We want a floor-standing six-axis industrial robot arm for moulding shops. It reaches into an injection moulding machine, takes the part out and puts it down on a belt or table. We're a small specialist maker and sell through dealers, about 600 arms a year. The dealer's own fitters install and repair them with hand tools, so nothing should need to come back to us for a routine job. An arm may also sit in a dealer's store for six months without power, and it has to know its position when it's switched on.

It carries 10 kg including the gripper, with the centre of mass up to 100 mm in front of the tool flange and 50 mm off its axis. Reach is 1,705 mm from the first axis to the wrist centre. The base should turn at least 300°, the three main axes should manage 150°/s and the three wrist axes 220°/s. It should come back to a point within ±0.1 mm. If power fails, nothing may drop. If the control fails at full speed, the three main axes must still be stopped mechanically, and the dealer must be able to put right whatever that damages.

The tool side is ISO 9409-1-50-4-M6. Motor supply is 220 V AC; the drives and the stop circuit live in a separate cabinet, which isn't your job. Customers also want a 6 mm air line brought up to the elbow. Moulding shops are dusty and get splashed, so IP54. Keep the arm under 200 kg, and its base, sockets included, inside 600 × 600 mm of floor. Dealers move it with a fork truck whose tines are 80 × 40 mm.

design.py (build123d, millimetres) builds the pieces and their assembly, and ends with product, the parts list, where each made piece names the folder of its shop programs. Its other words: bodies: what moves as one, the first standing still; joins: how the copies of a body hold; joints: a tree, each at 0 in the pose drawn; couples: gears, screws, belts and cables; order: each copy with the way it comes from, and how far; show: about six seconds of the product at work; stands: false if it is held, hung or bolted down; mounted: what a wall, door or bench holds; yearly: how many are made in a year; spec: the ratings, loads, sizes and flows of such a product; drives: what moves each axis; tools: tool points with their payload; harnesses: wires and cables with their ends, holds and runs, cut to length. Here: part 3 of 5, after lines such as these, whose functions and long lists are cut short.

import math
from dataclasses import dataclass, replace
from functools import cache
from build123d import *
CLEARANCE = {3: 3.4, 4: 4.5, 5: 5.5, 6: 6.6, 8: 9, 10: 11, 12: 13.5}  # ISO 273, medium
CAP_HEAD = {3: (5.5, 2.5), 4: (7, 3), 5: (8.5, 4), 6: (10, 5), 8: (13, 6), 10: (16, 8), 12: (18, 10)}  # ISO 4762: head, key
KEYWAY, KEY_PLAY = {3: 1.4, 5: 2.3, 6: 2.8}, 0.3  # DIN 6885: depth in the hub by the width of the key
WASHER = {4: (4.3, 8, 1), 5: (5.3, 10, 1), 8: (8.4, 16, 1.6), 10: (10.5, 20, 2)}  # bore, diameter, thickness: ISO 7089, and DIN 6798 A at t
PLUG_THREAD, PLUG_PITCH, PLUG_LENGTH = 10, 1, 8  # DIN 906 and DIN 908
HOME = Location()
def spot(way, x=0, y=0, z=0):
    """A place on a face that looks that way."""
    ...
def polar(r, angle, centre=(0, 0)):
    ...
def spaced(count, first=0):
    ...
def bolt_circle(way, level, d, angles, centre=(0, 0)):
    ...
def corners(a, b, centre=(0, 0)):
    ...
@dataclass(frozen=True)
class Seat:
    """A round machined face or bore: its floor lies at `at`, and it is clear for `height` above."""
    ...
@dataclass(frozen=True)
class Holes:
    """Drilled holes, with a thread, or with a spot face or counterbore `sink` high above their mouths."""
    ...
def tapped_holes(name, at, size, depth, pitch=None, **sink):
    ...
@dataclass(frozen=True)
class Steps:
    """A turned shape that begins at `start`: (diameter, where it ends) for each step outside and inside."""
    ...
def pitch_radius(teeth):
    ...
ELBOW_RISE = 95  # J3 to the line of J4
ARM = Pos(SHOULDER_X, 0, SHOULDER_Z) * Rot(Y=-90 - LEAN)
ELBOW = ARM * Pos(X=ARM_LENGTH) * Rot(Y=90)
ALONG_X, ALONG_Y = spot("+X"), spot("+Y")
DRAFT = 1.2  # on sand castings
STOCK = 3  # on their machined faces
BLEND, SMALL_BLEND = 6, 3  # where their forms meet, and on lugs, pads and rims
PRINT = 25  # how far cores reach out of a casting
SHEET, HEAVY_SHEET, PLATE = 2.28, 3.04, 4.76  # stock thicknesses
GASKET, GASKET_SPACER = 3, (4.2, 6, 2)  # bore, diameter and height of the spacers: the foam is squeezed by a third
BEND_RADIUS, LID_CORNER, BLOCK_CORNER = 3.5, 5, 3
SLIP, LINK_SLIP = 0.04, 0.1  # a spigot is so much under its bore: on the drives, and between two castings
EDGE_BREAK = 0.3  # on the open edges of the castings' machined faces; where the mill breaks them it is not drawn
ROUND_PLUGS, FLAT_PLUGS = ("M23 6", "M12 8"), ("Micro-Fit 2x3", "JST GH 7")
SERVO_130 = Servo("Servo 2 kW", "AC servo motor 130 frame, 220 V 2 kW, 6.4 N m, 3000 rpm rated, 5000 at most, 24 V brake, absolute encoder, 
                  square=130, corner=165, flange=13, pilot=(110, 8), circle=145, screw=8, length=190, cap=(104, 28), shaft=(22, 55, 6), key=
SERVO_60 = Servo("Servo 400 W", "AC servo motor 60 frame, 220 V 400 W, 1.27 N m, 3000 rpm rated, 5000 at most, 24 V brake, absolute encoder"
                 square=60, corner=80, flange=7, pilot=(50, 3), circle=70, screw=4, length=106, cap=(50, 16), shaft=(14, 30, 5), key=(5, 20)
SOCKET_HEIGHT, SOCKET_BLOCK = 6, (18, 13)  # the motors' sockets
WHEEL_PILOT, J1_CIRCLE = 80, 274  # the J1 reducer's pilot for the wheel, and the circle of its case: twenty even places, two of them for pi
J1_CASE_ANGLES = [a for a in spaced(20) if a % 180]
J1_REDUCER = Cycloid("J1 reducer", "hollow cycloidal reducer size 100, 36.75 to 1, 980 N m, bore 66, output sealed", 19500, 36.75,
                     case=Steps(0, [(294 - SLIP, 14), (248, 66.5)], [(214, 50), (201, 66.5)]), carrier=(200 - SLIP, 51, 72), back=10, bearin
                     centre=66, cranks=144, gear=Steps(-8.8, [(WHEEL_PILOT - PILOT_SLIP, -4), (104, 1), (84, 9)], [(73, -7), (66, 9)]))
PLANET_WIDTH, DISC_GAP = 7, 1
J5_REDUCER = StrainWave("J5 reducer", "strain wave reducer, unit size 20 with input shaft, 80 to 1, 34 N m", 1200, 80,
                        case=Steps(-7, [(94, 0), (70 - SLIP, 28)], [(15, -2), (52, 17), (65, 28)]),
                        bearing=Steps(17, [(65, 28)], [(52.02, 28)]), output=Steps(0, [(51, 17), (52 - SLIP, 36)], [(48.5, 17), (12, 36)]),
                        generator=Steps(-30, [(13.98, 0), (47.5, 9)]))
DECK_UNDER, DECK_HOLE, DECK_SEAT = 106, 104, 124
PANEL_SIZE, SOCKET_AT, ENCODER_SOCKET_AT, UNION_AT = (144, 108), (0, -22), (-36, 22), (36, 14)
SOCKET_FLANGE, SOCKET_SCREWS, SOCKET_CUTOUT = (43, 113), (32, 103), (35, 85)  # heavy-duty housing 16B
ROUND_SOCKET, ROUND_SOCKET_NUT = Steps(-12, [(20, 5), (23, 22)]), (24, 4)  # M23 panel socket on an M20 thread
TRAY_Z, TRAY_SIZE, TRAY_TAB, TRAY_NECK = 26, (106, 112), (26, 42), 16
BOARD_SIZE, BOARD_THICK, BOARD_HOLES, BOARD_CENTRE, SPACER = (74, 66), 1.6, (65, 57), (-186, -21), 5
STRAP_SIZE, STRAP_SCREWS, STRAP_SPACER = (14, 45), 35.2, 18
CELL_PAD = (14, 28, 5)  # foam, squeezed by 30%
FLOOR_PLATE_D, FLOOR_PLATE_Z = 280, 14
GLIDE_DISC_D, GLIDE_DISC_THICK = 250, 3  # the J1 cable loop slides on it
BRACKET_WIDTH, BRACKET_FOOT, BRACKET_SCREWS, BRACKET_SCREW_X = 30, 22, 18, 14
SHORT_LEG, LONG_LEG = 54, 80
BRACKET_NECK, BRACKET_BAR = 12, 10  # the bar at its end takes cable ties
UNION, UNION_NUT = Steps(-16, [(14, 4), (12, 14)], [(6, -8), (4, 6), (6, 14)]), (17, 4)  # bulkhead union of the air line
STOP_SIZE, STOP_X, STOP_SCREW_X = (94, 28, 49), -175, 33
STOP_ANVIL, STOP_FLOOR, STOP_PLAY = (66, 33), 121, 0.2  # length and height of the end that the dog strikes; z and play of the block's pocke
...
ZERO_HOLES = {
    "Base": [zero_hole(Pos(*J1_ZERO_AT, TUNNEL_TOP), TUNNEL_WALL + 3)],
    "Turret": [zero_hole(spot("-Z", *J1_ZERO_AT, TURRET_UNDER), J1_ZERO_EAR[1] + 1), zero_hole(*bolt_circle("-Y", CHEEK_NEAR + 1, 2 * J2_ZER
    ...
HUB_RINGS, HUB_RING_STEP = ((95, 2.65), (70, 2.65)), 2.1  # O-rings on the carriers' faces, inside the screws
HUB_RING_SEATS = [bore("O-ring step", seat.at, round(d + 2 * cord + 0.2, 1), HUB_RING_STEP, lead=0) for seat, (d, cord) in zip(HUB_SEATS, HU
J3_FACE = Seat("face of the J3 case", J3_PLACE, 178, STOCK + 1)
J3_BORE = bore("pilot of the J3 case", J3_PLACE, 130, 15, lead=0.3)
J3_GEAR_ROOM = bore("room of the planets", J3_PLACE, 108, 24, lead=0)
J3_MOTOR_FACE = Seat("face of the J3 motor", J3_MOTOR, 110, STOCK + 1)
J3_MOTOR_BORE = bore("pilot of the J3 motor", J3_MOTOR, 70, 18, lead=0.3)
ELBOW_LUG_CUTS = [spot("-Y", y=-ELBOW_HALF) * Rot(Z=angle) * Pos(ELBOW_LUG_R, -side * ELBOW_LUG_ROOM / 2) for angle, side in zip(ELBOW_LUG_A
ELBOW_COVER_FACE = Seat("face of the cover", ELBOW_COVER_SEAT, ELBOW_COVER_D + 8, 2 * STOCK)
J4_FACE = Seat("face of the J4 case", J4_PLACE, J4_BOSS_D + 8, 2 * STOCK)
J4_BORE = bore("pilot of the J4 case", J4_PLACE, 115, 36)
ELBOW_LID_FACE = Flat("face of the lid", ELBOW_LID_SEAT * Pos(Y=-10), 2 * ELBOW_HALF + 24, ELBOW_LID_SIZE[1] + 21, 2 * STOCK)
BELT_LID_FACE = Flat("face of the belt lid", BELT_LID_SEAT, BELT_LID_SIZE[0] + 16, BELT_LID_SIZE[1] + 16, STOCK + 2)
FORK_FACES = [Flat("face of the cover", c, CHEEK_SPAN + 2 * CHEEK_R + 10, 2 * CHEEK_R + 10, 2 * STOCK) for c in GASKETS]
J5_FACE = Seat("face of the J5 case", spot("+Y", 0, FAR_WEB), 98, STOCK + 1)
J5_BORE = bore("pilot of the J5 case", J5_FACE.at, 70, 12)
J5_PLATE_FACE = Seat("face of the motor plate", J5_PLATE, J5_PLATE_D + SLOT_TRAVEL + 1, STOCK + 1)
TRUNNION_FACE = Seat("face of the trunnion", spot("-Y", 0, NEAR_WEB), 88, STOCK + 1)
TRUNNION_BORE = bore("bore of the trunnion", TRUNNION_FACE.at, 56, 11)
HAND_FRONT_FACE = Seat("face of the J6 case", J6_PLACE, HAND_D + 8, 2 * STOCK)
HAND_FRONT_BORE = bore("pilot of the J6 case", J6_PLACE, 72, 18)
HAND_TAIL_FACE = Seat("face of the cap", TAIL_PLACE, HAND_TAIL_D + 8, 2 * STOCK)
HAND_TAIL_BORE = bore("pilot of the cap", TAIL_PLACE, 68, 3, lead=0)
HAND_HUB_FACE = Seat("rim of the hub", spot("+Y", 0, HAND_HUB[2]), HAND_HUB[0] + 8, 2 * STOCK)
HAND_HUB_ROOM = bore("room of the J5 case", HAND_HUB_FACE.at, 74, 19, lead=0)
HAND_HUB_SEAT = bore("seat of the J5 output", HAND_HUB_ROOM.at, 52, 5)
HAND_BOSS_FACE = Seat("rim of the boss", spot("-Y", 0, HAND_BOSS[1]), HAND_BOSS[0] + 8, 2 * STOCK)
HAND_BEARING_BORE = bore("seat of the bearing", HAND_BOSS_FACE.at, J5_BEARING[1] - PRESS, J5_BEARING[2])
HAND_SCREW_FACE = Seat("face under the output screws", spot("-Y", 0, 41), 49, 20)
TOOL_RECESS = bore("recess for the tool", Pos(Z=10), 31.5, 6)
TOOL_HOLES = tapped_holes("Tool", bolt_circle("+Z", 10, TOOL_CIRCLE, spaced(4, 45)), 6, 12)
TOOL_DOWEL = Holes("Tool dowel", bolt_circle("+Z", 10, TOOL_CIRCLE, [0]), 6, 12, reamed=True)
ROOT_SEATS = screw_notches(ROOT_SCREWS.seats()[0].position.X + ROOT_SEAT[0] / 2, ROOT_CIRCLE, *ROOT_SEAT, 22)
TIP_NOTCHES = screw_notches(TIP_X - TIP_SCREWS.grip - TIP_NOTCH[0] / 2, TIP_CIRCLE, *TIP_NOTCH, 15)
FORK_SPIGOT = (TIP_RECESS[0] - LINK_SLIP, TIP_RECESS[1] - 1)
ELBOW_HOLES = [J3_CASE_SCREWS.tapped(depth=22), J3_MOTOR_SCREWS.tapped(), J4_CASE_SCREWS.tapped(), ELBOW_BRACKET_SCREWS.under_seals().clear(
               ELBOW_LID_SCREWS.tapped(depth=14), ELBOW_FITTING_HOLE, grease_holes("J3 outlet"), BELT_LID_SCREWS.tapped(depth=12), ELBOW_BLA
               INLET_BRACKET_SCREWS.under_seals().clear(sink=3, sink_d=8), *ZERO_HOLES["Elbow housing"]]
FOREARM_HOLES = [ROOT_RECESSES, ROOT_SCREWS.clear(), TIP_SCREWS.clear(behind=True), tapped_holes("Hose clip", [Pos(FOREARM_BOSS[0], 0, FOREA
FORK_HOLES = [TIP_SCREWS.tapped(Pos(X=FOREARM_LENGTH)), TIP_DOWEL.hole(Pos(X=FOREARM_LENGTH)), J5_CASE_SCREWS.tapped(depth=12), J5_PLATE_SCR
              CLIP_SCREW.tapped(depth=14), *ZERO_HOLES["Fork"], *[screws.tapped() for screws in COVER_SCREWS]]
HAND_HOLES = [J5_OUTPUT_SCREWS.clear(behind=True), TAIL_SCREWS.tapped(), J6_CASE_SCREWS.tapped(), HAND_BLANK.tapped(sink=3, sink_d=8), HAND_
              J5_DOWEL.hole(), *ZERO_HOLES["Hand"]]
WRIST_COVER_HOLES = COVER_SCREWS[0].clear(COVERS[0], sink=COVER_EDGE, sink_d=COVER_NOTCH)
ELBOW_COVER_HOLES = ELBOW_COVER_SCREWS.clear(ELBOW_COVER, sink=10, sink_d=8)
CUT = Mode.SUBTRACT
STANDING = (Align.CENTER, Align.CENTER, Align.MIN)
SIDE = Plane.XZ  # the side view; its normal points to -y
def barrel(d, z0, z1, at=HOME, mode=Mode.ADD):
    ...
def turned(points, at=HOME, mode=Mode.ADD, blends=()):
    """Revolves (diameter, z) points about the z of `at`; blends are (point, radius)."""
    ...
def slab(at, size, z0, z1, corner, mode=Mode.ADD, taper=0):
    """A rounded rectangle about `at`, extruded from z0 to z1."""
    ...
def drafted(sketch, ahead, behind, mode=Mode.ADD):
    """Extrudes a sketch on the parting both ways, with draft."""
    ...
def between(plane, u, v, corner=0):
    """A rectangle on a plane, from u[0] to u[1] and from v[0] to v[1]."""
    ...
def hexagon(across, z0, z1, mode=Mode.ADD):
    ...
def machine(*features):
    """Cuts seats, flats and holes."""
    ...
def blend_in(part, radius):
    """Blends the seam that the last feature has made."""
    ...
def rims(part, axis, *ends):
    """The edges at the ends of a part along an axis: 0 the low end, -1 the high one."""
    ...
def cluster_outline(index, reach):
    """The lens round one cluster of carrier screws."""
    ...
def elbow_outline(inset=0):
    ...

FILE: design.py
@cache
def elbow_skin():
    with BuildPart() as boss:
        turned([(0, ELBOW_FRONT - 34), (J4_BOSS_D - 16, ELBOW_FRONT - 34), (J4_BOSS_D, ELBOW_FRONT - 4), (J4_BOSS_D, J4_SEAT_X + 10), (0, J4_SEAT_X + 10)], spot("+X", z=ELBOW_RISE))
        drafted(between(SIDE, (0, J4_SEAT_X + STOCK + 1), (-ELBOW_TOP, 2 * ELBOW_TOP)), J4_BOSS_D, J4_BOSS_D, Mode.INTERSECT)
    with BuildPart() as skin:
        drafted(elbow_outline(), ELBOW_HALF, ELBOW_HALF)
        fillet(rims(skin, Axis.Y, 0, -1), ELBOW_EDGE)
        add(boss.part)
        for place, d, stock in ((J3_PLACE, 172, STOCK), (ELBOW_COVER_SEAT, ELBOW_COVER_D - 2, STOCK + 2)):
            turned([(0, -12), (d + 1, -12), (d, stock), (0, stock)], place)
        lean = -2 * J3_STOP_Y * math.tan(math.radians(DRAFT))
        for angle, side in zip(ELBOW_LUG_ANGLES[::-1], ELBOW_LUG_SIDES[::-1]):
            slab(spot("-Y") * Rot(Z=angle) * Pos(ELBOW_LUG_R, side * STOCK / 2), (ELBOW_LUG[0] + lean, ELBOW_LUG[1] + lean + STOCK), 0, -ELBOW_LUG_Y, 6, taper=DRAFT)
        blend_in(skin, SMALL_BLEND)
        fillet(skin.edges().group_by(Axis.Y)[0], SMALL_BLEND)
        (x, y, z), (length, width) = BELT_LID_AT, BELT_LID_SIZE
        drafted(between(SIDE, (x - length / 2 - 2, x + length / 2 + 1.5), (ELBOW_TOP - 6, z + STOCK + 1)), width / 2 - y + 1, width / 2 + y + 1)
    return skin.part


@cache
def elbow_room():
    with BuildPart() as room:
        extrude(elbow_outline(ELBOW_WALL + 1), ELBOW_HALF - ELBOW_WALL, both=True)
        fillet(rims(room, Axis.Y, 0, -1), 4)
        turned([(0, -ELBOW_HALF), (J3_RING[0] + 12, -ELBOW_HALF), J3_RING, (J3_BOSS + 24, J3_RING[1]), (J3_BOSS, J3_MOTOR_Y + STOCK), (0, J3_MOTOR_Y + STOCK)], ALONG_Y, CUT)
        slab(spot("-Y") * Rot(Z=ELBOW_LUG_ANGLES[0]) * Pos(X=ELBOW_LUG_R - 6), ELBOW_LUG_BACKING, -J3_RING[1], ELBOW_HALF, 12, CUT)
        barrel(J4_BOSS_D - 8, -35, 0, J4_PLACE, CUT)
        slab(spot("-X", 0, J3_DRAIN_Y - 5), (J3_DRAIN_RIB + 10, J3_DRAIN_RIB), J3_BOSS / 2, ELBOW_BELLY, 6, CUT)
        barrel(J4_BORE.d - 2 * STOCK, -50, PRINT, J4_PLACE)
        barrel(J3_MOTOR_BORE.d - 2 * STOCK, -50, PRINT, J3_PLACE)
        for seat in (J3_BORE, J3_GEAR_ROOM):
            barrel(seat.d - 2 * STOCK, STOCK, seat.height + PRINT, seat.at)
        barrel(ELBOW_COVER_MOUTH, -20, PRINT, ELBOW_COVER_SEAT)
        slab(ELBOW_LID_SEAT, ELBOW_MOUTH, -24, PRINT, 5)
        slab(BELT_LID_SEAT, BELT_WINDOW, -20, PRINT, 8)
    return room.part


def elbow_lug_outline():
    """The mill goes round each lug, and cuts only its striking side and that side's corners."""
    with BuildSketch(mode=Mode.PRIVATE) as outline:
        RectangleRounded(ELBOW_LUG[0] + 2 * ELBOW_LUG_ROOM, ELBOW_LUG[1] + ELBOW_LUG_ROOM, BLEND + ELBOW_LUG_ROOM)
    return outline.sketch


def make_elbow_housing():
    with BuildPart() as housing:
        add(elbow_skin())
        add(elbow_room(), mode=CUT)
        machine(J3_FACE, J3_BORE, J3_GEAR_ROOM, J3_MOTOR_FACE, J3_MOTOR_BORE, ELBOW_COVER_FACE, J4_FACE, J4_BORE, ELBOW_LID_FACE, BELT_LID_FACE)
        for at in ELBOW_LUG_CUTS:
            with BuildSketch(Plane(at)):
                offset(elbow_lug_outline(), STOCK + ELBOW_LUG_ROOM)
                add(elbow_lug_outline(), mode=CUT)
            extrude(amount=1 - ELBOW_HALF - ELBOW_LUG_Y, mode=CUT)
        machine(*[o_ring_seat(*O_RINGS[name]) for name in ("J3 motor", "J3 case")], *ELBOW_HOLES)
    return housing.part


# ---------------------------------------------------------------- forearm


@cache
def forearm_skin():
    x0, x1, reach = ROOT_X - ROOT_SPIGOT[1] - STOCK - 1, TIP_X + STOCK + 1, FOREARM_OUTLINE[0][0]
    with BuildPart() as skin:
        ends = [(0, x0 - 1), (FOREARM_OUTLINE[0][0], x0 - 1)], [(FOREARM_OUTLINE[-1][0], x1 + 1), (0, x1 + 1)]
        turned([*ends[0], *FOREARM_OUTLINE, *ends[1]], ALONG_X, blends=zip(FOREARM_OUTLINE, FOREARM_BLENDS))
        drafted(between(Plane.XY, (x0, x1), (-reach, reach)), reach, reach, Mode.INTERSECT)
        x, d, height = FOREARM_BOSS
        turned([(0, 0), (d + 12, 0), (d, height), (0, height)], Pos(X=x), blends=[((d, height), 3)])
    return skin.part


@cache
def forearm_room():
    x0, x1 = ROOT_X - 2 * PRINT, TIP_X + 2 * PRINT
    with BuildPart() as room:
        turned([(0, x0), (FOREARM_BORE[0][0], x0), *FOREARM_BORE, (FOREARM_BORE[-1][0], x1), (0, x1)], ALONG_X)
    return room.part


def spigot(at, d, length, reach):
    """Faces an end of a casting, and leaves a chamfered spigot on it."""
    turned([(d, 0), (reach, 0), (reach, length + 10), (0, length + 10), (0, length), (d - 1, length), (d, length - 0.5)], at, CUT)


def rim_chamfer(d):
    """The (diameter, z) ends of the chamfer on a flange's cast rim; it runs out in the air."""
    return [(d - 2 * EDGE_BREAK, 0), (d + 1, -EDGE_BREAK - 0.5)]


def make_forearm():
    with BuildPart() as forearm:
        add(forearm_skin())
        add(forearm_room(), mode=CUT)
        spigot(spot("-X", ROOT_X), *ROOT_SPIGOT, FOREARM_OUTLINE[0][0] + 8)
        tip = spot("+X", TIP_X)
        machine(Seat("tip", tip, FOREARM_OUTLINE[-1][0] + 8, 2 * STOCK), bore("recess", tip, *TIP_RECESS), *ROOT_SEATS, *TIP_NOTCHES, *FOREARM_HOLES)
        for face, (d, _) in ((spot("-X", ROOT_X), FOREARM_OUTLINE[0]), (tip, FOREARM_OUTLINE[-1])):
            turned([*rim_chamfer(d), (d + 1, 0)], face, CUT)
    return forearm.part


# ---------------------------------------------------------------- wrist


def oval(y, r):
    """The outline of a cheek of the fork."""
    with BuildSketch(Plane(spot("+Y", -CHEEK_SPAN / 2, y))) as outline:
        SlotCenterToCenter(CHEEK_SPAN, 2 * r)
    return outline.sketch


@cache
def fork_skin():
    x0, reach = FORK_X - TIP_RECESS[1] - STOCK, 2 * CHEEK_R
    with BuildPart() as throat:
        with BuildSketch(Plane.XY.offset(reach)):
            lean = reach * math.tan(math.radians(DRAFT))
            add(between(Plane.XY, (FORK_THROAT - lean, reach), (NEAR_INNER - lean, FAR_INNER + lean), FORK_THROAT_R + lean))
        extrude(amount=-reach, taper=DRAFT)
        mirror(about=Plane.XY)
    with BuildPart() as skin:
        with BuildSketch(SIDE.offset(-NEAR_WEB)) as body:
            with BuildLine():
                nose = Polyline((-CHEEK_SPAN, FORK_BODY_R), *FORK_STEP, *[(x, -z) for x, z in FORK_STEP[::-1]], (-CHEEK_SPAN, -FORK_BODY_R))
                ThreePointArc(nose @ 1, (-CHEEK_SPAN - FORK_BODY_R, 0), nose @ 0)
            make_face()
            fillet(body.vertices().filter_by_position(Axis.X, FORK_STEP[0][0] - 1, FORK_STEP[1][0] + 1), 16)
        extrude(amount=FAR_WEB - NEAR_WEB, dir=(0, 1, 0))
        for inner, face, end in ((NEAR_INNER + 3, NEAR_FACE - 8, -1), (FAR_INNER - 3, FAR_FACE + 8, 0)):
            with BuildPart(mode=Mode.PRIVATE) as cheek:
                extrude(oval(inner, CHEEK_R), face - inner)
                fillet(rims(cheek, Axis.Y, end), CHEEK_EDGE + 3)
            add(cheek.part)
            blend_in(skin, BLEND)
        turned([(0, x0 - 1), (FORK_NECK[0][0], x0 - 1), *FORK_NECK, (0, FORK_NECK[-1][1])], ALONG_X, blends=zip(FORK_NECK, (10, 14)))
        blend_in(skin, SMALL_BLEND)
        drafted(between(Plane.XY, (x0, reach), (NEAR_FACE - STOCK - 1, FAR_FACE + STOCK + 1)), reach, reach, Mode.INTERSECT)
        add(throat.part, mode=CUT)
    return skin.part


@cache
def fork_room():
    r = FORK_BODY_R - FORK_WALL
    with BuildPart() as room:
        extrude(oval(NEAR_WEB - STOCK, CHEEK_POCKET), NEAR_FACE - NEAR_WEB - PRINT)
        extrude(oval(FAR_WEB + STOCK, CHEEK_POCKET), FAR_FACE - FAR_WEB + PRINT)
        with BuildSketch(SIDE.offset(-NEAR_INNER)) as hollow:
            with BuildLine():
                step = [(FORK_STEP[0][0] - 4, r), (FORK_STEP[1][0] - 2, FORK_STEP[1][1] - 9)]
                nose = Polyline((-CHEEK_SPAN, r), *step, *[(x, -z) for x, z in step[::-1]], (-CHEEK_SPAN, -r))
                ThreePointArc(nose @ 1, (-CHEEK_SPAN - r, 0), nose @ 0)
            make_face()
            fillet(hollow.vertices().filter_by_position(Axis.X, step[0][0] - 1, 0), 10)
        extrude(amount=FAR_INNER - NEAR_INNER - 1, dir=(0, 1, 0))
        barrel(FORK_BORE, FORK_X - 2 * PRINT, -CHEEK_SPAN, ALONG_X)
        barrel(FORK_BAR[0], -FORK_BORE, FORK_BORE, Pos(*FORK_BAR[1:]), CUT)
        barrel(*FORK_HORN[:2], FORK_BAR[1], spot("+X", 0, FORK_HORN[2]), CUT)
        slab(J5_PLATE, FORK_WINDOW, -20, 10, 6)
        slab(spot("-Y", -J5_CENTRES + 2, NEAR_WEB), FORK_WINDOW_NEAR, -20, 10, 30)
        barrel(J5_BORE.d - 2 * STOCK, FAR_INNER - 4, FAR_FACE, ALONG_Y)
        barrel(TRUNNION_BORE.d - 2 * STOCK, NEAR_FACE, NEAR_INNER + 4, ALONG_Y)
    return room.part

def make_fork():
    with BuildPart() as fork:
        add(fork_skin())
        add(fork_room(), mode=CUT)
        spigot(spot("-X", FORK_X), *FORK_SPIGOT, FORK_NECK[0][0] + 8)
        machine(*FORK_FACES, J5_FACE, J5_BORE, J5_PLATE_FACE, TRUNNION_FACE, TRUNNION_BORE, *FORK_HOLES)
    return fork.part


@cache
def hand_skin():
    (hub, hub_in, hub_out), (boss, boss_y) = HAND_HUB, HAND_BOSS
    with BuildPart() as skin:
        turned([(0, HAND_TAIL - 8), (HAND_TAIL_D - 1, HAND_TAIL - 8), (HAND_D + 0.5, HAND_FRONT + 8), (0, HAND_FRONT + 8)], ALONG_X)
        waist, shoulder = (boss - 6, hub_in - 14), (hub, hub_in)
        turned([(0, 0), (boss - 14, 0), waist, shoulder, (hub, hub_out + 8), (0, hub_out + 8)], ALONG_Y, blends=[(waist, 8), (shoulder, 8)])
        blend_in(skin, SMALL_BLEND)
        turned([(0, 0), (boss - 4, 0), (boss, boss_y - 8), (0, boss_y - 8)], ALONG_Y)
        blend_in(skin, BLEND)
        drafted(between(Plane.XY, (HAND_TAIL - STOCK, HAND_FRONT + STOCK), (boss_y - STOCK, hub_out + STOCK)), hub, hub, Mode.INTERSECT)
    return skin.part


@cache
def hand_room():
    with BuildPart() as room:
        barrel(HAND_BORE, HAND_TAIL - PRINT, HAND_FRONT + PRINT, ALONG_X)
        barrel(HAND_SIDE_BORE, HAND_BOSS[1] - PRINT, 0, ALONG_Y)
    return room.part


def make_hand():
    with BuildPart() as hand:
        add(hand_skin())
        add(hand_room(), mode=CUT)
        machine(HAND_FRONT_FACE, HAND_FRONT_BORE, HAND_TAIL_FACE, HAND_TAIL_BORE, HAND_HUB_FACE, HAND_HUB_ROOM, HAND_HUB_SEAT)
        machine(HAND_BOSS_FACE, HAND_BEARING_BORE, HAND_SCREW_FACE, *HAND_HOLES)
    return hand.part


@cache
def wrist_cover_skin():
    r, depth = COVER_HOLLOW
    with BuildSketch(Plane.YZ.offset(CHEEK_SPAN / 2)) as half:
        with BuildLine():
            crown = TangentArc((0, COVER_CROWN), (CHEEK_R - 0.5, COVER_EDGE), tangent=(1, 0))
            Polyline(crown @ 1, (CHEEK_R, 0), (r, 0), (r - 2, depth), (0, depth), crown @ 0)
        make_face()
        fillet(half.vertices().sort_by_distance((CHEEK_R, COVER_EDGE, 0))[0], 3)
    with BuildPart() as skin:
        extrude(half.sketch, CHEEK_SPAN / 2, dir=(-1, 0, 0))
        mirror(about=Plane.XZ)
        revolve(half.sketch, Axis((CHEEK_SPAN / 2, 0, 0), (0, 0, -1)), 180)
        mirror(about=Plane.YZ)
    return skin.part


def make_wrist_cover():
    with BuildPart() as cover:
        add(wrist_cover_skin())
        machine(WRIST_COVER_HOLES)
    return cover.part


@cache
def elbow_cover_skin():
    rim, roof = (ELBOW_COVER_D - 2, ELBOW_COVER_HEIGHT), (ELBOW_COVER_MOUTH - 4, ELBOW_COVER_HEIGHT - 5)
    with BuildPart() as skin:
        turned([(ELBOW_COVER_MOUTH, 0), (ELBOW_COVER_D, 0), rim, (0, rim[1]), (0, roof[1]), roof], blends=[(rim, 4), (roof, 5)])
    return skin.part


def make_elbow_cover():
    with BuildPart() as cover:
        add(elbow_cover_skin())
        machine(ELBOW_COVER_HOLES)
    return cover.part


# ---------------------------------------------------------------- turned and milled pieces


def keyway(shaft, width, z0, z1):
    with Locations((0, 0, z0)):
        Box(shaft / 2 + KEYWAY[width], width, z1 - z0, align=(Align.MIN, Align.CENTER, Align.MIN), mode=CUT)


def tooth_gaps(teeth, width):
    """Cuts 20 degree involute gaps, with a tooth on +x."""
    pitch, pressure = MODULE * teeth / 2, math.radians(20)
    base, root, tip = pitch * math.cos(pressure), pitch - 1.25 * MODULE, pitch + 1.15 * MODULE

    def flank(r, side):
        roll = math.acos(min(base / r, 1))
        half = math.pi / (2 * teeth) + BACKLASH / (2 * pitch) - math.tan(pressure) + pressure + math.tan(roll) - roll
        return polar(r, side * math.degrees(half))

    with BuildSketch() as gap:
        with BuildLine():
            for side in (-1, 1):
                ThreePointArc(flank(max(base, root), side), flank(pitch, side), flank(tip, side))
                if base > root:
                    Line(flank(root, side), flank(base, side))
            for r in (root, tip):
                Line(flank(r, -1), flank(r, 1))
        make_face()
    extrude([(Rot(Z=a) * gap.sketch).face() for a in spaced(teeth, 180 / teeth)], width, dir=(0, 0, 1), mode=CUT)


def groove_side(teeth):
    """One side of the groove on +x: where the root meets the flank, the flank the tip, and the tip the rim."""
    rim, normal = pitch_radius(teeth) - BELT_LAND, 90 + GROOVE_FLANK
    root = (rim - GROOVE_DEPTH + GROOVE_ROOT, 0)
    angle = GROOVE_FLANK + math.degrees(math.asin((GROOVE_ROOT + GROOVE_TIP - root[0] * math.sin(math.radians(GROOVE_FLANK))) / (rim - GROOVE_TIP)))
    return polar(GROOVE_ROOT, normal, root), polar(-GROOVE_TIP, normal, polar(rim - GROOVE_TIP, angle)), polar(rim, angle)


def belt_grooves(teeth, z0, z1):
    """Cuts the toothed outline of a pulley, with a groove on +x."""
    rim, side = pitch_radius(teeth) - BELT_LAND, groove_side(teeth)
    with BuildLine(mode=Mode.PRIVATE) as pitch:
        ThreePointArc((side[0][0], -side[0][1]), (rim - GROOVE_DEPTH, 0), side[0])
        flank_line, tip = Line(*side[:2]), RadiusArc(*side[1:], -GROOVE_TIP)
        mirror([flank_line, tip], about=Plane.XZ)
        RadiusArc(side[2], Vector(side[2][0], -side[2][1]).rotate(Axis.Z, 360 / teeth), -rim)
    with BuildSketch(Plane.XY.offset(z0)) as waste:
        Circle(rim + 1)
        make_face([edge.rotate(Axis.Z, a) for a in spaced(teeth) for edge in pitch.edges()], mode=CUT)
    extrude(waste.sketch, z1 - z0, mode=CUT)


def turned_piece(steps, *holes):
    with BuildPart() as piece:
        turned(steps.section())
        machine(*holes)
    return piece.part


J1_SLEEVE_HOLES = J1_SLEEVE_SCREWS.clear(Pos(Z=DECK_SEAT))
WHEEL_HOLES = J1_WHEEL_SCREWS.clear(Pos(Z=WHEEL_Z), sink=7, sink_d=10)
J4_RING_HOLES = [J4_RING_SCREWS.clear(ALONG_X), J4_SLEEVE_SCREWS.tapped(ALONG_X), ROOT_SCREWS.tapped(ALONG_X), ROOT_DOWEL.hole(ALONG_X), *ZERO_HOLES["J4 ring"]]
J4_SLEEVE_HOLES = J4_SLEEVE_SCREWS.clear(ALONG_X)
J4_PULLEY_HOLES = J4_PULLEY_SCREWS.clear(J4_PULLEY_PLACE)
TRUNNION_HOLES = TRUNNION_SCREWS.clear(TRUNNION_PLACE)
TAIL_CAP_HOLES = replace(TAIL_SCREWS.clear(TAIL_PLACE, sink=4, sink_d=6), depth=6)
J6_PLATE_HOLES = [J6_MOTOR_SCREWS.tapped(J6_PLATE_PLACE, depth=10), J6_PLATE_SCREWS.clear(J6_PLATE_PLACE)]
TOOL_FLANGE_HOLES = [TOOL_SCREWS.clear(TOOL_PLACE, sink=5, sink_d=8), TOOL_HOLES]
TOOL_FLANGE_SLOT = J6_DOWEL.slot(TOOL_PLACE)
J1_STOP_HOLES = [bore("counterbore", Pos(-STOP_SCREW_X, 0, STOP_SIZE[2]), 20, STOP_SIZE[2] - STOP_ANVIL[1], lead=0), J1_STOP_SCREWS.clear(J1_STOP),
                 tapped_holes("Buffer", [J1_STOP.inverse() * p for p in BUFFERS], BUFFER_STUD[0], BUFFER_STUD[1] + 2)]
STOP_BLOCK_HOLES = replace(STOP_BLOCK_SCREWS, at=STOP_BLOCK_SCREWS.at[:2]).tapped(STOP_BLOCKS[0])
J3_STOP_HOLES = [tapped_holes("Buffer", [Pos(Z=J3_STOP_SIZE[1])], BUFFER_STUD[0], BUFFER_STUD[1] + 2), replace(J3_STOP_SCREWS, at=J3_STOP_SCREWS.at[:1]).clear(J3_STOPS[0], behind=True)]
SADDLE_HOLES = replace(SADDLE_FIXING, at=SADDLE_FIXING.at[:2]).clear(SADDLES[0], behind=True)
SADDLE_CAP_HOLES = replace(SADDLE_FIXING, at=SADDLE_FIXING.at[:2]).tapped(SADDLE_CAPS[0], SADDLE_SIZE[2] + 2)
SADDLE_MOUTHS = [bore("seat of the conduit", spot(way, side * SADDLE_SIZE[0] / 2), CONDUIT_D - SADDLE_SQUEEZE, (SADDLE_SIZE[0] - SADDLE_RIB[1]) / 2, SADDLE_LEAD) for way, side in (("+X", 1), ("-X", -1))]
HAND_BRACKET_HOLES = [HAND_BRACKET_SCREWS.tapped(), Holes("Cable tie", [Pos(0, FINGER_TIE_Y + FINGER_EYE, FINGER_Z[1])], FINGER_EYE, FINGER_Z[1] - FINGER_Z[0] + 1)]


def make_j1_sleeve():
    rim = J1_REDUCER.centre
    with BuildPart() as sleeve:
        turned(J1_SLEEVE.section())
        for d, width, z in (SLEEVE_GROOVE, (*CIRCLIP_GROOVE, CIRCLIP_Z)):
            turned([(d, z), (rim, z), (rim, z + width), (d, z + width)], mode=CUT)
        machine(J1_SLEEVE_HOLES)
    return sleeve.part


# Wheel and pinion are of steel that comes hardened and tempered. They are hobbed last, on their ground bores, and no quench follows.
def make_j1_wheel():
    with BuildPart() as wheel:
        turned(WHEEL.section())
        tooth_gaps(WHEEL_TEETH, WHEEL.outside[0][1])
        machine(WHEEL_HOLES)
    return wheel.part


def make_j1_pinion():
    with BuildPart() as pinion:
        turned(PINION.section())
        tooth_gaps(PINION_TEETH, PINION.outside[0][1])
        keyway(SERVO_130.shaft[0], SERVO_130.key[0], 0, PINION.outside[-1][1])
    return pinion.part


def make_pinion_cap():
    return turned_piece(PINION_CAP)


def make_stop_dog():
    d, width, z = DOG_GROOVE
    with BuildPart() as dog:
        turned(DOG.section())
        turned([(d, z), (DOG_SHANK[0], z), (DOG_SHANK[0], z + width), (d, z + width)], mode=CUT)
    return dog.part


def make_j4_ring():
    return turned_piece(J4_RING, *J4_RING_HOLES)


def make_j4_sleeve():
    return turned_piece(J4_SLEEVE, J4_SLEEVE_HOLES)


def make_j4_pulley():
    with BuildPart() as pulley:
        turned(J4_PULLEY.section())
        belt_grooves(J4_TEETH[1], 0, J4_PULLEY.outside[-1][1])
        machine(J4_PULLEY_HOLES)
    return pulley.part


def make_trunnion():
    return turned_piece(TRUNNION, TRUNNION_HOLES)


def make_tail_cap():
    return turned_piece(TAIL_CAP, TAIL_CAP_HOLES)


def make_j6_motor_plate():
    return turned_piece(J6_PLATE, *J6_PLATE_HOLES)


def make_tool_flange():
    return turned_piece(TOOL_FLANGE, TOOL_RECESS, *TOOL_FLANGE_HOLES, TOOL_DOWEL, TOOL_FLANGE_SLOT)


def stepped(plane, length, high, tall, low):
    """The side of a stop block: `high` over the first `tall` of its length, then `low`."""
    start, step = -length / 2, tall - length / 2
    with BuildSketch(plane) as side:
        Polygon((start, 0), (-start, 0), (-start, low), (step, low), (step, high), (start, high), align=None)
        fillet(side.vertices().sort_by_distance((step, low, 0))[1:], BLOCK_CORNER)
        fillet(side.vertices().sort_by_distance((step, low, 0))[0], STOP_FILLET)
    return side.sketch


def make_j1_stop():
    length, width, height = STOP_SIZE
    with BuildPart() as stop:
        extrude(stepped(SIDE, length, height, length - STOP_ANVIL[0], STOP_ANVIL[1]), width / 2, both=True)
        machine(*J1_STOP_HOLES)
    return stop.part


def make_j2_stop():
    with BuildPart() as stop:
        extrude(stepped(Plane.YZ, *STOP_BLOCK[1:], STOP_FINGER, STOP_ROOT), STOP_BLOCK[0] / 2, both=True)
        machine(STOP_BLOCK_HOLES)
    return stop.part


def make_j2_stop_pad():
    with BuildPart() as pad:
        slab(HOME, STOP_PAD[:2], 0, STOP_PAD[2], STOP_PAD_CORNER)
    return pad.part


def j3_stop_outline():
    length, height, _ = J3_STOP_SIZE
    with BuildSketch(SIDE) as outline, Locations((0, height / 2)):
        SlotOverall(length, height)
        SlotOverall(length - 2 * J3_STOP_WALL, height - 2 * J3_STOP_WALL, mode=CUT)
    return outline.sketch


def make_j3_stop():
    with BuildPart() as stop:
        extrude(j3_stop_outline(), J3_STOP_SIZE[2] / 2, both=True)
        machine(*J3_STOP_HOLES)
    return stop.part


def saddle_blank():
    """One half of a clamp, under the conduit's axis."""
    with BuildSketch() as blank:
        RectangleRounded(*SADDLE_SIZE[1:], 1, align=(Align.CENTER, Align.MAX))
        Circle(SADDLE_RIB[0] / 2, mode=CUT)
    return blank.sketch


def clamp_half(holes):
    with BuildPart() as half:
        extrude(Plane.YZ * saddle_blank(), SADDLE_SIZE[0] / 2, both=True)
        machine(*SADDLE_MOUTHS, holes)
    return half.part


def make_conduit_saddle():
    return clamp_half(SADDLE_HOLES)


def make_saddle_cap():
    return clamp_half(SADDLE_CAP_HOLES)


def hand_bracket_blank():
    (heel, toe, tip), (inner, outer, sole) = FINGER_Y, FINGER_Z
    with BuildSketch() as blank:
        Polygon((tip, inner), (heel, inner), (heel, sole), (toe, sole), (toe, outer), (tip, outer), align=None)
        fillet(blank.vertices(), 1.5)
    return blank.sketch


def make_hand_bracket():
    with BuildPart() as bracket:
        extrude(Plane.YZ * hand_bracket_blank(), FINGER_THICK / 2, both=True)
        machine(*HAND_BRACKET_HOLES)
    return bracket.part


# ---------------------------------------------------------------- sheet metal


@dataclass(frozen=True)
class Angle:
    """A sheet with one square bend: the foot lies along +x, the leg stands along +z; corners are (how far out, half width)."""
    width: float
    foot: list
    leg: list


def tie_bracket(height):
    wide, neck = BRACKET_WIDTH / 2, BRACKET_NECK / 2
    return Angle(BRACKET_WIDTH, [(BRACKET_FOOT, wide)], [(BRACKET_FOOT, wide), (height - BRACKET_BAR, neck), (height - BRACKET_BAR, wide), (height, wide)])


TRAY_SHAPE = Angle(TRAY_TAB[0], [(TRAY_NECK, TRAY_TAB[0] / 2), (TRAY_NECK, TRAY_SIZE[1] / 2), (TRAY_SIZE[0], TRAY_SIZE[1] / 2)], [(TRAY_TAB[1], TRAY_TAB[0] / 2)])
INLET_SHAPE = Angle(BRACKET_WIDTH, [(INLET_FOOT, BRACKET_WIDTH / 2)],
                    [(INLET_NECK[0] - 3, BRACKET_WIDTH / 2), *[(z, BRACKET_NECK / 2) for z in INLET_NECK], (INLET_NECK[1], BRACKET_WIDTH / 2), (INLET_LEG, BRACKET_WIDTH / 2)])
THROUGH_SHEET = 5  # depth of tapping
TRAY_HOLES = [screws.tapped(TRAY, THROUGH_SHEET) for screws in (TRAY_SCREWS, BOARD_SCREWS, STRAP_FIXING)]
BASE_BRACKET_HOLES = BASE_BRACKET_SCREWS.clear(BASE_BRACKET)
TURRET_BRACKET_HOLES = TURRET_BRACKET_SCREWS.tapped(TURRET_BRACKET, THROUGH_SHEET)
ELBOW_BRACKET_HOLES = ELBOW_BRACKET_SCREWS.tapped(ELBOW_BRACKET, THROUGH_SHEET)
INLET_BRACKET_HOLES = INLET_BRACKET_SCREWS.tapped(INLET_BRACKET, THROUGH_SHEET)
PANEL_HOLES = [SOCKET_FIXING.tapped(PANEL, 7), TRAY_SCREWS.under_seals().clear(PANEL), BOND_SCREW.tapped(PANEL, 7)]
J4_PLATE_HOLES = J4_MOTOR_SCREWS.tapped(J4_PLATE)
J5_PLATE_HOLES = J5_MOTOR_SCREWS.tapped(J5_PLATE)


def both_sides(half):
    return [*half, *[(x, -y) for x, y in half[::-1]]]


def bent_piece(shape, *holes):
    out = BEND_RADIUS + HEAVY_SHEET
    with BuildPart() as piece:
        for plane, half in ((Plane.XY, shape.foot), (Plane((0, 0, 0), x_dir=(0, 0, 1), z_dir=(1, 0, 0)), shape.leg)):
            with BuildSketch(plane):
                Polygon(*both_sides([(out, shape.width / 2), *half])[::-1], align=None)
            extrude(amount=HEAVY_SHEET)
        with BuildSketch(Plane.XZ):
            with Locations((out, out)):
                Circle(out)
                Circle(BEND_RADIUS, mode=CUT)
            Rectangle(out, out, align=Align.MIN, mode=Mode.INTERSECT)
        extrude(amount=shape.width / 2, both=True)
        machine(*holes)
    return piece.part


def flat_piece(blank, thickness, *holes):
    with BuildPart() as piece:
        extrude(blank, thickness)
        machine(*holes)
    return piece.part


def seen_from(place, at):
    return [tuple((place.inverse() * p).position)[:2] for p in at]


def pierce(screws, place):
    """Clearance holes in the sketch of a blank."""
    with Locations(*seen_from(place, screws.at)):
        Circle(CLEARANCE[screws.size] / 2, mode=CUT)


def union_hole(place, union):
    with Locations(*seen_from(place, [union])):
        Circle(UNION.outside[0][0] / 2 + 0.25, mode=CUT)


def connector_plate_blank():
    with BuildSketch() as blank:
        RectangleRounded(*PANEL_SIZE, LID_CORNER)
        with Locations(SOCKET_AT):
            RectangleRounded(*SOCKET_CUTOUT, 2, rotation=90, mode=CUT)
        with Locations(ENCODER_SOCKET_AT):
            Circle(ROUND_SOCKET.outside[0][0] / 2 + 0.25, mode=CUT)
        union_hole(PANEL, UNIONS[0])
        pierce(PANEL_SCREWS, PANEL)
    return blank.sketch


def floor_plate_blank():
    with BuildSketch() as blank:
        Circle(FLOOR_PLATE_D / 2)
        pierce(FLOOR_PLATE_SCREWS, FLOOR_PLATE)
    return blank.sketch


def glide_disc_blank():
    with BuildSketch() as blank:
        Circle(GLIDE_DISC_D / 2)
    return blank.sketch


def cell_strap_blank():
    with BuildSketch() as blank:
        RectangleRounded(*STRAP_SIZE, BLOCK_CORNER)
        pierce(STRAP_FIXING, STRAP)
    return blank.sketch


def turret_lid_blank():
    with BuildSketch() as blank:
        RectangleRounded(*TURRET_LID_SIZE, LID_CORNER)
        Circle(FITTING_THREAD / 2 + 0.25, mode=CUT)
        pierce(TURRET_LID_SCREWS, TURRET_LID)
    return blank.sketch


def rating_plate_blank():
    with BuildSketch() as blank:
        RectangleRounded(*RATING_PLATE_SIZE, BLOCK_CORNER)
        pierce(RATING_SCREWS, RATING_PLATE)
    return blank.sketch


def elbow_lid_blank():
    with BuildSketch() as blank:
        RectangleRounded(*ELBOW_LID_SIZE, LID_CORNER)
        union_hole(ELBOW * ELBOW_LID, UNIONS[1])
        pierce(ELBOW_LID_SCREWS, ELBOW_LID)
    return blank.sketch


def belt_lid_blank():
    with BuildSketch() as blank:
        RectangleRounded(*BELT_LID_SIZE, LID_CORNER)
        pierce(BELT_LID_SCREWS, BELT_LID)
    return blank.sketch


def gasket_blank(gasket):
    with BuildSketch() as blank:
        for (length, width, corner), mode in ((gasket.outside, Mode.ADD), (gasket.inside, CUT)):
            if length == 2 * corner:
                Circle(corner, mode=mode)
            elif width == 2 * corner:
                SlotOverall(length, width, mode=mode)
            else:
                RectangleRounded(length, width, corner, mode=mode)
        with Locations(*gasket.points):
            Circle(GASKET_SPACER[1] / 2, mode=CUT)
    return blank.sketch

def washer_plate_blank(index):
    hub = HUBS[index]
    rows = [(hub.outer, J3_CARRIER_SCREWS)] if index else [(hub.outer, J2_OUTER_SCREWS), (hub.inner, J2_INNER_SCREWS)]
    with BuildSketch() as blank:
        add(cluster_outline(index, CLUSTER_PLATE))
        for (r, angles), screws in rows:
            with Locations(*[polar(r, a) for a in angles]):
                Circle(CLEARANCE[screws.size] / 2, mode=CUT)
    return blank.sketch


def j4_plate_blank():
    ears, hole = seen_from(J4_PLATE, POSTS), CLEARANCE[J4_PLATE_SCREWS.size]
    with BuildSketch() as blank:
        RectangleRounded(SERVO_60.square, SERVO_60.square, 6)
        for ear in ears:
            SlotCenterPoint((ear[0] * 0.65, ear[1] * 0.65), ear, PLATE_EAR)
        Circle(SERVO_60.pilot[0] / 2 + 0.15, mode=CUT)
        with Locations(*ears):
            SlotCenterToCenter(SLOT_TRAVEL, hole, rotation=J4_MOTOR_ANGLE, mode=CUT)
    return blank.sketch


def j5_plate_blank():
    with BuildSketch() as blank:
        Circle(J5_PLATE_D / 2)
        Circle(SERVO_60.pilot[0] / 2 + 0.15, mode=CUT)
        with Locations(*seen_from(J5_PLATE, J5_PLATE_SCREWS.at)):
            SlotCenterToCenter(SLOT_TRAVEL, CLEARANCE[J5_PLATE_SCREWS.size], mode=CUT)
    return blank.sketch


def make_connector_plate():
    return flat_piece(connector_plate_blank(), PLATE, *PANEL_HOLES)


def make_floor_plate():
    return flat_piece(floor_plate_blank(), SHEET)


def make_glide_disc():
    return flat_piece(glide_disc_blank(), GLIDE_DISC_THICK)


def make_cell_strap():
    return flat_piece(cell_strap_blank(), HEAVY_SHEET)


def make_turret_lid():
    return flat_piece(turret_lid_blank(), SHEET)


def make_rating_plate():
    return flat_piece(rating_plate_blank(), SHEET)


def make_elbow_lid():
    return flat_piece(elbow_lid_blank(), SHEET)


def make_belt_lid():
    return flat_piece(belt_lid_blank(), SHEET)


def make_belt_lid_gasket():
    return flat_piece(gasket_blank(BELT_LID_GASKET), GASKET)


def make_cover_gasket():
    return flat_piece(gasket_blank(COVER_GASKET), GASKET)


def make_panel_gasket():
    return flat_piece(gasket_blank(PANEL_GASKET), GASKET)


def make_floor_gasket():
    return flat_piece(gasket_blank(FLOOR_GASKET), GASKET)


def make_turret_gasket():
    return flat_piece(gasket_blank(TURRET_GASKET), GASKET)


def make_elbow_cover_gasket():
    return flat_piece(gasket_blank(ELBOW_COVER_GASKET), GASKET)


def make_elbow_lid_gasket():
    return flat_piece(gasket_blank(ELBOW_LID_GASKET), GASKET)


def make_cell_pad():
    with BuildPart() as pad:
        slab(HOME, CELL_PAD[:2], 0, CELL_PAD[2], BLOCK_CORNER)
    return pad.part


def make_j2_washer_plate():
    return flat_piece(washer_plate_blank(0), HEAVY_SHEET)


def make_j3_washer_plate():
    return flat_piece(washer_plate_blank(1), HEAVY_SHEET)


def make_j4_motor_plate():
    return flat_piece(j4_plate_blank(), PLATE, J4_PLATE_HOLES)


def make_j5_motor_plate():
    return flat_piece(j5_plate_blank(), PLATE, J5_PLATE_HOLES)


def make_battery_tray():
    return bent_piece(TRAY_SHAPE, *TRAY_HOLES)


def make_base_bracket():
    return bent_piece(tie_bracket(SHORT_LEG), BASE_BRACKET_HOLES)


def make_turret_bracket():
    return bent_piece(tie_bracket(SHORT_LEG), TURRET_BRACKET_HOLES)


def make_elbow_bracket():
    return bent_piece(tie_bracket(LONG_LEG), ELBOW_BRACKET_HOLES)


def make_inlet_bracket():
    return bent_piece(INLET_SHAPE, INLET_BRACKET_HOLES)


def make_battery_board():
    with BuildPart() as board:
        slab(HOME, BOARD_SIZE, 0, BOARD_THICK, BLOCK_CORNER)
        with Locations(*corners(*BOARD_HOLES)):
            Hole(1.6)
    return board.part


# ---------------------------------------------------------------- bought motors and reducers


def blind(*threaded):
    """Tapped holes of a bought unit, drawn plain."""
    for holes in threaded:
        with Locations(*holes.at):
            Cylinder(holes.thread / 2, holes.thread_depth, align=(Align.CENTER, Align.CENTER, Align.MAX), mode=CUT)


def ring(bore_d, d, z0, z1):
    with BuildPart() as piece:
        turned([(bore_d, z0), (d, z0), (d, z1), (bore_d, z1)])
    return piece.part


def shaft_key(d, key, end):
    """A parallel key on +x, 2 from the shaft's end at z = end."""
    width, length = key
    with BuildSketch(Plane.YZ) as outline:
        with Locations((0, end + 2 + length / 2)):
            SlotOverall(length, width - 0.02, rotation=90)
    extrude(outline.sketch, d / 2 + KEYWAY[width] - KEY_PLAY)


def servo_bearing(servo):
    """Bore, outside and width of the rotor's bearings."""
    return servo.shaft[0] + 3, round(0.4 * servo.square) + 4, round(0.1 * servo.square) + 1


def servo_bore(servo):
    return round(0.84 * servo.square)


def servo_thread(servo):
    return tapped_holes("Shaft", [spot("-Z", z=-servo.shaft[1])], servo.shaft[2], 2 * servo.shaft[2] + 2)


def make_servo_case(servo):
    bore_d, outside, width = servo_bearing(servo)
    (cap_d, cap), side = servo.cap, servo.square / 2
    with BuildPart() as case:
        with BuildSketch():
            Rectangle(servo.square, servo.square)
            Circle(servo.corner / 2, mode=Mode.INTERSECT)
            with PolarLocations(servo.circle / 2, 4, start_angle=45):
                Circle(CLEARANCE[servo.screw] / 2, mode=CUT)
        extrude(amount=servo.flange)
        seams = [servo.flange, round(0.16 * servo.length), round(0.66 * servo.length), servo.length]
        for z0, z1, waist in zip(seams, seams[1:], (1, 0.96, 1)):  # front shield, stator frame, brake housing
            with BuildSketch(Plane.XY.offset(z0)):
                Rectangle(servo.square * waist, servo.square * waist)
                Circle(servo.circle / 2, mode=Mode.INTERSECT)
                with PolarLocations(servo.circle / 2 + 1, 4, start_angle=45):
                    Circle(CAP_HEAD[servo.screw][0] / 2 + 2, mode=CUT)
            extrude(amount=z1 - z0)
        barrel(servo.pilot[0] - SLIP, -servo.pilot[1], 0)
        crown = (cap_d - 2, servo.length + cap)
        turned([(0, servo.length), (cap_d, servo.length), crown, (0, crown[1])], blends=[(crown, cap / 5)])
        for z, plug in zip(servo.sockets, servo.plugs):
            if plug in ROUND_PLUGS:
                barrel(int(plug[1:3]) + 4, side - 4, side + SOCKET_HEIGHT, spot("+X", z=z))
            else:
                slab(spot("+X", z=z), SOCKET_BLOCK, side - 2, side + SOCKET_HEIGHT, 1.5)
        barrel(servo_bore(servo), width + 1, servo.length - width - 1, mode=CUT)
        barrel(outside, 1, servo.length - 1, mode=CUT)
        barrel(bore_d + 0.6, -servo.pilot[1], servo.length + 2, mode=CUT)
        barrel(cap_d - 8, servo.length + 1, servo.length + cap - 3, mode=CUT)
        if servo.seal:
            barrel(servo.seal[0], -servo.pilot[1], servo.seal[1] - servo.pilot[1], mode=CUT)
    return case.part


def make_servo_seal(servo):  # its open side looks to the grease
    bore_d, d, face = servo_bearing(servo)[0], servo.seal[0], -servo.pilot[1]
    lip, back = face + 0.5, face + servo.seal[1]
    with BuildPart() as seal:
        turned([(d, face), (d, back), (bore_d + 1, back), (bore_d, lip + 0.5), (bore_d, lip), (bore_d + 2, lip), (bore_d + 3, back - 1), (d - 2, back - 1), (d - 2, face)])
    return seal.part


def make_servo_stator(servo):
    with BuildPart() as stator:
        with BuildSketch(Plane.XY.offset(round(0.14 * servo.length))):
            Circle(servo_bore(servo) / 2)
            Circle(servo.square / 4 + 0.5, mode=CUT)
            with PolarLocations(0.3 * servo.square, 12):
                Rectangle(0.14 * servo.square, servo.square / 40, mode=CUT)
        extrude(amount=servo.length / 2)
    return stator.part


def make_servo_rotor(servo):
    d, out, _ = servo.shaft
    with BuildPart() as rotor:
        steps = [(d - 0.02, -servo.pilot[1] - 2), (d + 3, round(0.17 * servo.length)), (servo.square / 2, round(0.61 * servo.length)), (d + 3, servo.length), (6, servo.length + 10)]
        turned(Steps(-out, steps).section())
        shaft_key(d, servo.key, -out)
        blind(servo_thread(servo))
    return rotor.part


def make_servo_bearing(servo):
    bore_d, outside, width = servo_bearing(servo)
    return ring(bore_d + 0.06, outside, 0, width)


def make_servo_brake(servo):
    return ring(servo.shaft[0] + 3.6, servo_bore(servo), round(0.7 * servo.length), servo.length - servo_bearing(servo)[2] - 1)


def make_servo_encoder(servo):
    return ring(6.4, servo.cap[0] - 10, servo.length + 1, servo.length + servo.cap[1] - 5)


def rotor_bearings(servo, *places):
    bearing = make_servo_bearing(servo)
    return [place * Pos(Z=z) * bearing for place in places for z in (1, servo.length - 1 - servo_bearing(servo)[2])]


def cycloid_levels(unit):
    """Where the two main bearings stand."""
    return unit.back, unit.carrier[1] - 1 - unit.bearing[2]


def make_reducer_case(unit, clear=(), tapped=()):
    with BuildPart() as case:
        turned(unit.case.section())
        machine(*clear)
        blind(*tapped)
    return case.part


def make_cycloid_carrier(unit, tapped, *holes):
    (d, behind, face), (plate, _, width), levels = unit.carrier, unit.bearing, cycloid_levels(unit)
    with BuildPart() as carrier:
        barrel(plate, levels[0], levels[0] + width)
        turned(Steps(levels[1], [(plate, behind), (d, face)]).section())
        for at in bolt_circle("+Z", 0, unit.cranks, spaced(3)):
            barrel(unit.cranks // 4, *levels, at)
        for at in bolt_circle("+Z", 0, unit.cranks, spaced(3, 60)):
            barrel(unit.cranks // 6, unit.back, behind - 2, at, CUT)
        barrel(unit.centre, unit.back, face, mode=CUT)
        machine(*holes)
        blind(*tapped)
    return carrier.part


def make_cycloid_crank(unit):  # with its planet gear; the teeth are not drawn
    with BuildPart() as crank:
        planet = unit.cranks - unit.gear.outside[-1][0] - 0.6
        turned(Steps(unit.back - 1 - PLANET_WIDTH, [(planet, unit.back - 1), (unit.cranks // 6, unit.carrier[1] - 2)]).section())
    return crank.part


def disc_width(unit):
    low, high = cycloid_levels(unit)
    return (high - low - unit.bearing[2] - 3 * DISC_GAP) / 2


def make_cycloid_disc(unit):  # its lobes and the ring of pins are not drawn
    with BuildPart() as disc:
        turned(Steps(0, [(unit.bearing[1] - 1, disc_width(unit))], [(unit.centre + 4, disc_width(unit))]).section())
        for first, d in ((0, unit.cranks // 4 + 4), (60, unit.cranks // 6)):
            with PolarLocations(unit.cranks / 2, 3, start_angle=first):
                Hole(d / 2)
    return disc.part


def make_input_gear(steps, servo=None, tapped=()):
    with BuildPart() as gear:
        turned(steps.section())
        if servo:
            keyway(servo.shaft[0], servo.key[0], steps.start, steps.inside[0][1])
        blind(*tapped)
    return gear.part


def main_bearings(unit, place):
    bearing = ring(unit.bearing[0], unit.bearing[1] - 0.06, 0, unit.bearing[2])
    return [place * Pos(Z=z) * bearing for z in cycloid_levels(unit)]


def cycloid_discs(unit, place):
    disc = make_cycloid_disc(unit)
    return [place * Pos(Z=unit.back + unit.bearing[2] + DISC_GAP + k * (disc_width(unit) + DISC_GAP)) * disc for k in (0, 1)]


def cycloid_cranks(unit, place):
    crank = make_cycloid_crank(unit)
    return [place * at * crank for at in bolt_circle("+Z", 0, unit.cranks, spaced(3, 60))]


def make_flexspline(unit, tapped, *pins):
    with BuildPart() as output:
        turned(unit.output.section())
        machine(*pins)
        blind(*tapped)
    return output.part


def make_j5_wave_generator():
    with BuildPart() as shaft:
        turned(J5_REDUCER.generator.section())
        shaft_key(SERVO_60.shaft[0], SERVO_60.key, J5_REDUCER.generator.start)
    return shaft.part


TAPPED = {
    "J1 reducer case": [tapped_holes("Case", bolt_circle("-Z", 0, J1_CIRCLE, J1_CASE_ANGLES), TURRET_SCREWS.size, 14)],
    "J1 reducer carrier": [J1_CARRIER_SCREWS.tapped(J1_PLACE), J1_SLEEVE_SCREWS.tapped(J1_PLACE)],
    "J1 reducer input gear": [J1_WHEEL_SCREWS.tapped(J1_PLACE, depth=5)],
    "J2 reducer carrier": [J2_OUTER_SCREWS.tapped(J2_CARRIER, depth=16), J2_INNER_SCREWS.tapped(J2_CARRIER)],
    "J3 reducer carrier": [J3_CARRIER_SCREWS.tapped(J3_CARRIER)],
    "J4 reducer case": [tapped_holes("Post", [J4_PLACE.inverse() * p for p in POSTS], 6, 10)],
    "J4 reducer flexspline": [J4_RING_SCREWS.tapped(J4_OUTPUT)],
    "J4 reducer wave generator": [J4_PULLEY_SCREWS.tapped(J4_INPUT)],
    "J5 reducer flexspline": [J5_OUTPUT_SCREWS.tapped(J5_PLACE)],
    "J6 reducer case": [J6_PLATE_SCREWS.tapped(J6_PLACE)],
    "J6 reducer flexspline": [TOOL_SCREWS.tapped(J6_PLACE)],
}

# ---------------------------------------------------------------- other bought parts


@cache
def make_screw(size, length):  # ISO 4762
    head, key = CAP_HEAD[size]
    with BuildPart() as screw:
        turned([(0, -length), (size - 1, -length), (size, 0.5 - length), (size, 0), (head, 0), (head, 0.9 * size), (head - 0.2 * size, size), (0, size)])
        hexagon(key, 0.45 * size, size, CUT)
    return screw.part


def fitted(screws):
    return [FRAMES[screws.body] * at * make_screw(screws.size, screws.length) for at in screws.at]


def washers(screws):
    bore_d, d, thick = WASHER[screws.size]
    return placed(ring(bore_d, d, 0, thick), screws.seats(), FRAMES[screws.body])


def pinned(dowel):  # ISO 2338
    return FRAMES[dowel.body] * dowel.at * Pos(Z=-dowel.length / 2) * turned_piece(Steps(0, [(dowel.d, dowel.length)], edge=dowel.d / 10))


def make_set_screw(size, length):  # ISO 4026
    with BuildPart() as screw:
        turned([(0, -length), (size - 1, -length), (size, 0.5 - length), (size, 0), (0, 0)])
        hexagon(size / 2, -min(size - 0.5, length / 2), 0, CUT)
    return screw.part


def make_grease_plug():  # DIN 908 M10 x 1
    with BuildPart() as plug:
        turned(Steps(-PLUG_LENGTH, [(PLUG_THREAD, 0), (14, 3)]).section())
        hexagon(5, -2, 3, CUT)
    return plug.part


def make_drain_plug():  # DIN 906 M10 x 1; its taper is not drawn
    return make_set_screw(PLUG_THREAD, PLUG_LENGTH)


def make_post():
    with BuildPart() as post:
        hexagon(10, 0, POST_LENGTH)
        barrel(6, -8, 0)
        barrel(6, POST_LENGTH - 10, POST_LENGTH, mode=CUT)
    return post.part


def make_pulley(teeth):
    (hub, z0), od = PULLEY_HUB, 2 * (pitch_radius(teeth) - BELT_LAND)
    z1, z2 = z0 + PULLEY_FLANGE, z0 + PULLEY_FLANGE + PULLEY_FACE
    end = z2 + PULLEY_FLANGE
    with BuildPart() as pulley:
        turned(Steps(0, [(hub, z0), (od + 5, z1), (od + 1, z2), (od + 5, end)], [(SERVO_60.shaft[0], end)], edge=0.3).section())
        belt_grooves(teeth, z1, z2)
        keyway(SERVO_60.shaft[0], SERVO_60.key[0], 0, end)
        blind(SET_SCREW_HOLE)
    return pulley.part


def make_belt(belt):
    """The driving pulley is at the origin, the driven one along +x."""
    r1, r2, slant, run, phase = belt.layout()
    length = 2 * run + r1 * (math.pi + 2 * slant) + r2 * (math.pi - 2 * slant)
    count = round(length / BELT_PITCH)

    def point(s, h):
        s = s % length
        wrap = r2 * (math.pi - 2 * slant)
        turn = slant + min(max(s - run, 0), wrap) / r2 + max(s - 2 * run - wrap, 0) / r1
        share = min(s, run) / run - min(max(s - run - wrap, 0), run) / run
        r = r1 + share * (r2 - r1) + h
        return share * belt.centres + r * math.sin(turn), r * math.cos(turn)

    (wide, deep), ends = BELT_TOOTH, [0, run, run + r2 * (math.pi - 2 * slant), 2 * run + r2 * (math.pi - 2 * slant)]
    tooth = [(-wide / 2, 0), (-wide / 4, deep), (wide / 4, deep), (wide / 2, 0)]
    a, b, c, d = [point(s, BELT_BACK) for s in ends]
    with BuildPart() as piece:
        with BuildSketch():
            with BuildLine():
                Line(a, b)
                ThreePointArc(b, (belt.centres + r2 + BELT_BACK, 0), c)
                Line(c, d)
                ThreePointArc(d, (-r1 - BELT_BACK, 0), a)
            make_face()
            Polygon(*[point(phase + k * length / count + u, 0.03 - BELT_LAND - h) for k in range(count) for u, h in tooth][::-1], align=None, mode=CUT)
        extrude(amount=BELT_WIDTH / 2, both=True)
    return piece.part


def make_bearing_ring(size, outer):
    bore_d, d, width = size
    middle = (bore_d + d) / 2
    with BuildPart() as race:
        turned(Steps(0, [(d if outer else middle - 0.1, width)], [(middle + 0.1 if outer else bore_d, width)], edge=0.3).section())
        with Locations((0, 0, width / 2)):  # the row of balls is drawn as a bead on the inner ring
            Torus(middle / 2, width / 4 + 0.05 * outer, mode=CUT if outer else Mode.ADD)
    return race.part


def make_circlip():
    r, (wide, thick) = CIRCLIP_GROOVE[0] / 2, CIRCLIP_SIZE
    lugs = [polar(r + 3.6, 180 + side * 14) for side in (-1, 1)]
    with BuildPart() as circlip:
        with BuildSketch():
            with Locations((0.2 * wide, 0)):
                Circle(r + 0.8 * wide)
            Polygon((0, 0), polar(2 * r, 166), polar(2 * r, 194), align=None, mode=CUT)
            with Locations(*lugs):
                Circle(3.8)
                Circle(1.25, mode=CUT)
            Circle(r, mode=CUT)
        extrude(amount=thick)
    return circlip.part


def make_shaft_seal():  # DIN 3760 A; its open side looks to -z
    bore_d, d, width = J1_SEAL
    with BuildPart() as seal:
        turned([(d, 0), (d, width), (bore_d + 3, width), (bore_d, 2.5), (bore_d, 2), (bore_d + 2, 1), (bore_d + 6, 1), (bore_d + 7, width - 2), (d - 4, width - 2), (d - 4, 0)])
    return seal.part


@cache
def make_o_ring(bore_d, cord):
    with BuildPart() as o_ring:
        Torus((bore_d + cord) / 2, cord / 2)
    return o_ring.part


def o_ring(name, frame=HOME):
    at, bore_d, cord = O_RINGS[name]
    return frame * at * Pos(Z=cord / 2 - o_ring_seat(at, bore_d, cord).height) * make_o_ring(bore_d, cord)


def hub_ring(index):
    return ARM * HUB_RING_SEATS[index].at * Pos(Z=HUB_RING_STEP / 2) * make_o_ring(*HUB_RINGS[index])


def make_buffer(size):
    d, length = BUFFER_STUD
    with BuildPart() as buffer:
        turned([(0, -length), (d, -length), (d, 0), (size[0], 0), size, (0, size[1])], blends=[(size, 2)])
    return buffer.part


def make_conduit_fitting():
    """It screws in along -z and takes the conduit from +z; its claws lock in a corrugation."""
    with BuildPart() as fitting:
        steps = [(FITTING_THREAD, 0), (FITTING_NUT[0] + 4, 3), FITTING_NUT, FITTING_NECK]
        turned(Steps(-10, steps, edge=1).section())
        barrel(FITTING_BORE, -10, FITTING_CLAWS, mode=CUT)
        barrel(CONDUIT_D, FITTING_SOCKET, FITTING_CLAWS - SADDLE_RIB[1], mode=CUT)
        turned([(0, FITTING_CLAWS), (CONDUIT_D, FITTING_CLAWS), (FITTING_MOUTH, FITTING_NECK[1]), (0, FITTING_NECK[1])], mode=CUT)
        with Locations((0, 0, 3)), PolarLocations(FITTING_NUT[0] / 2 + 1, 8):  # spanner flats
            Box(6, FITTING_NUT[0] / 2, FITTING_NUT[1], align=STANDING, mode=CUT)
    return fitting.part
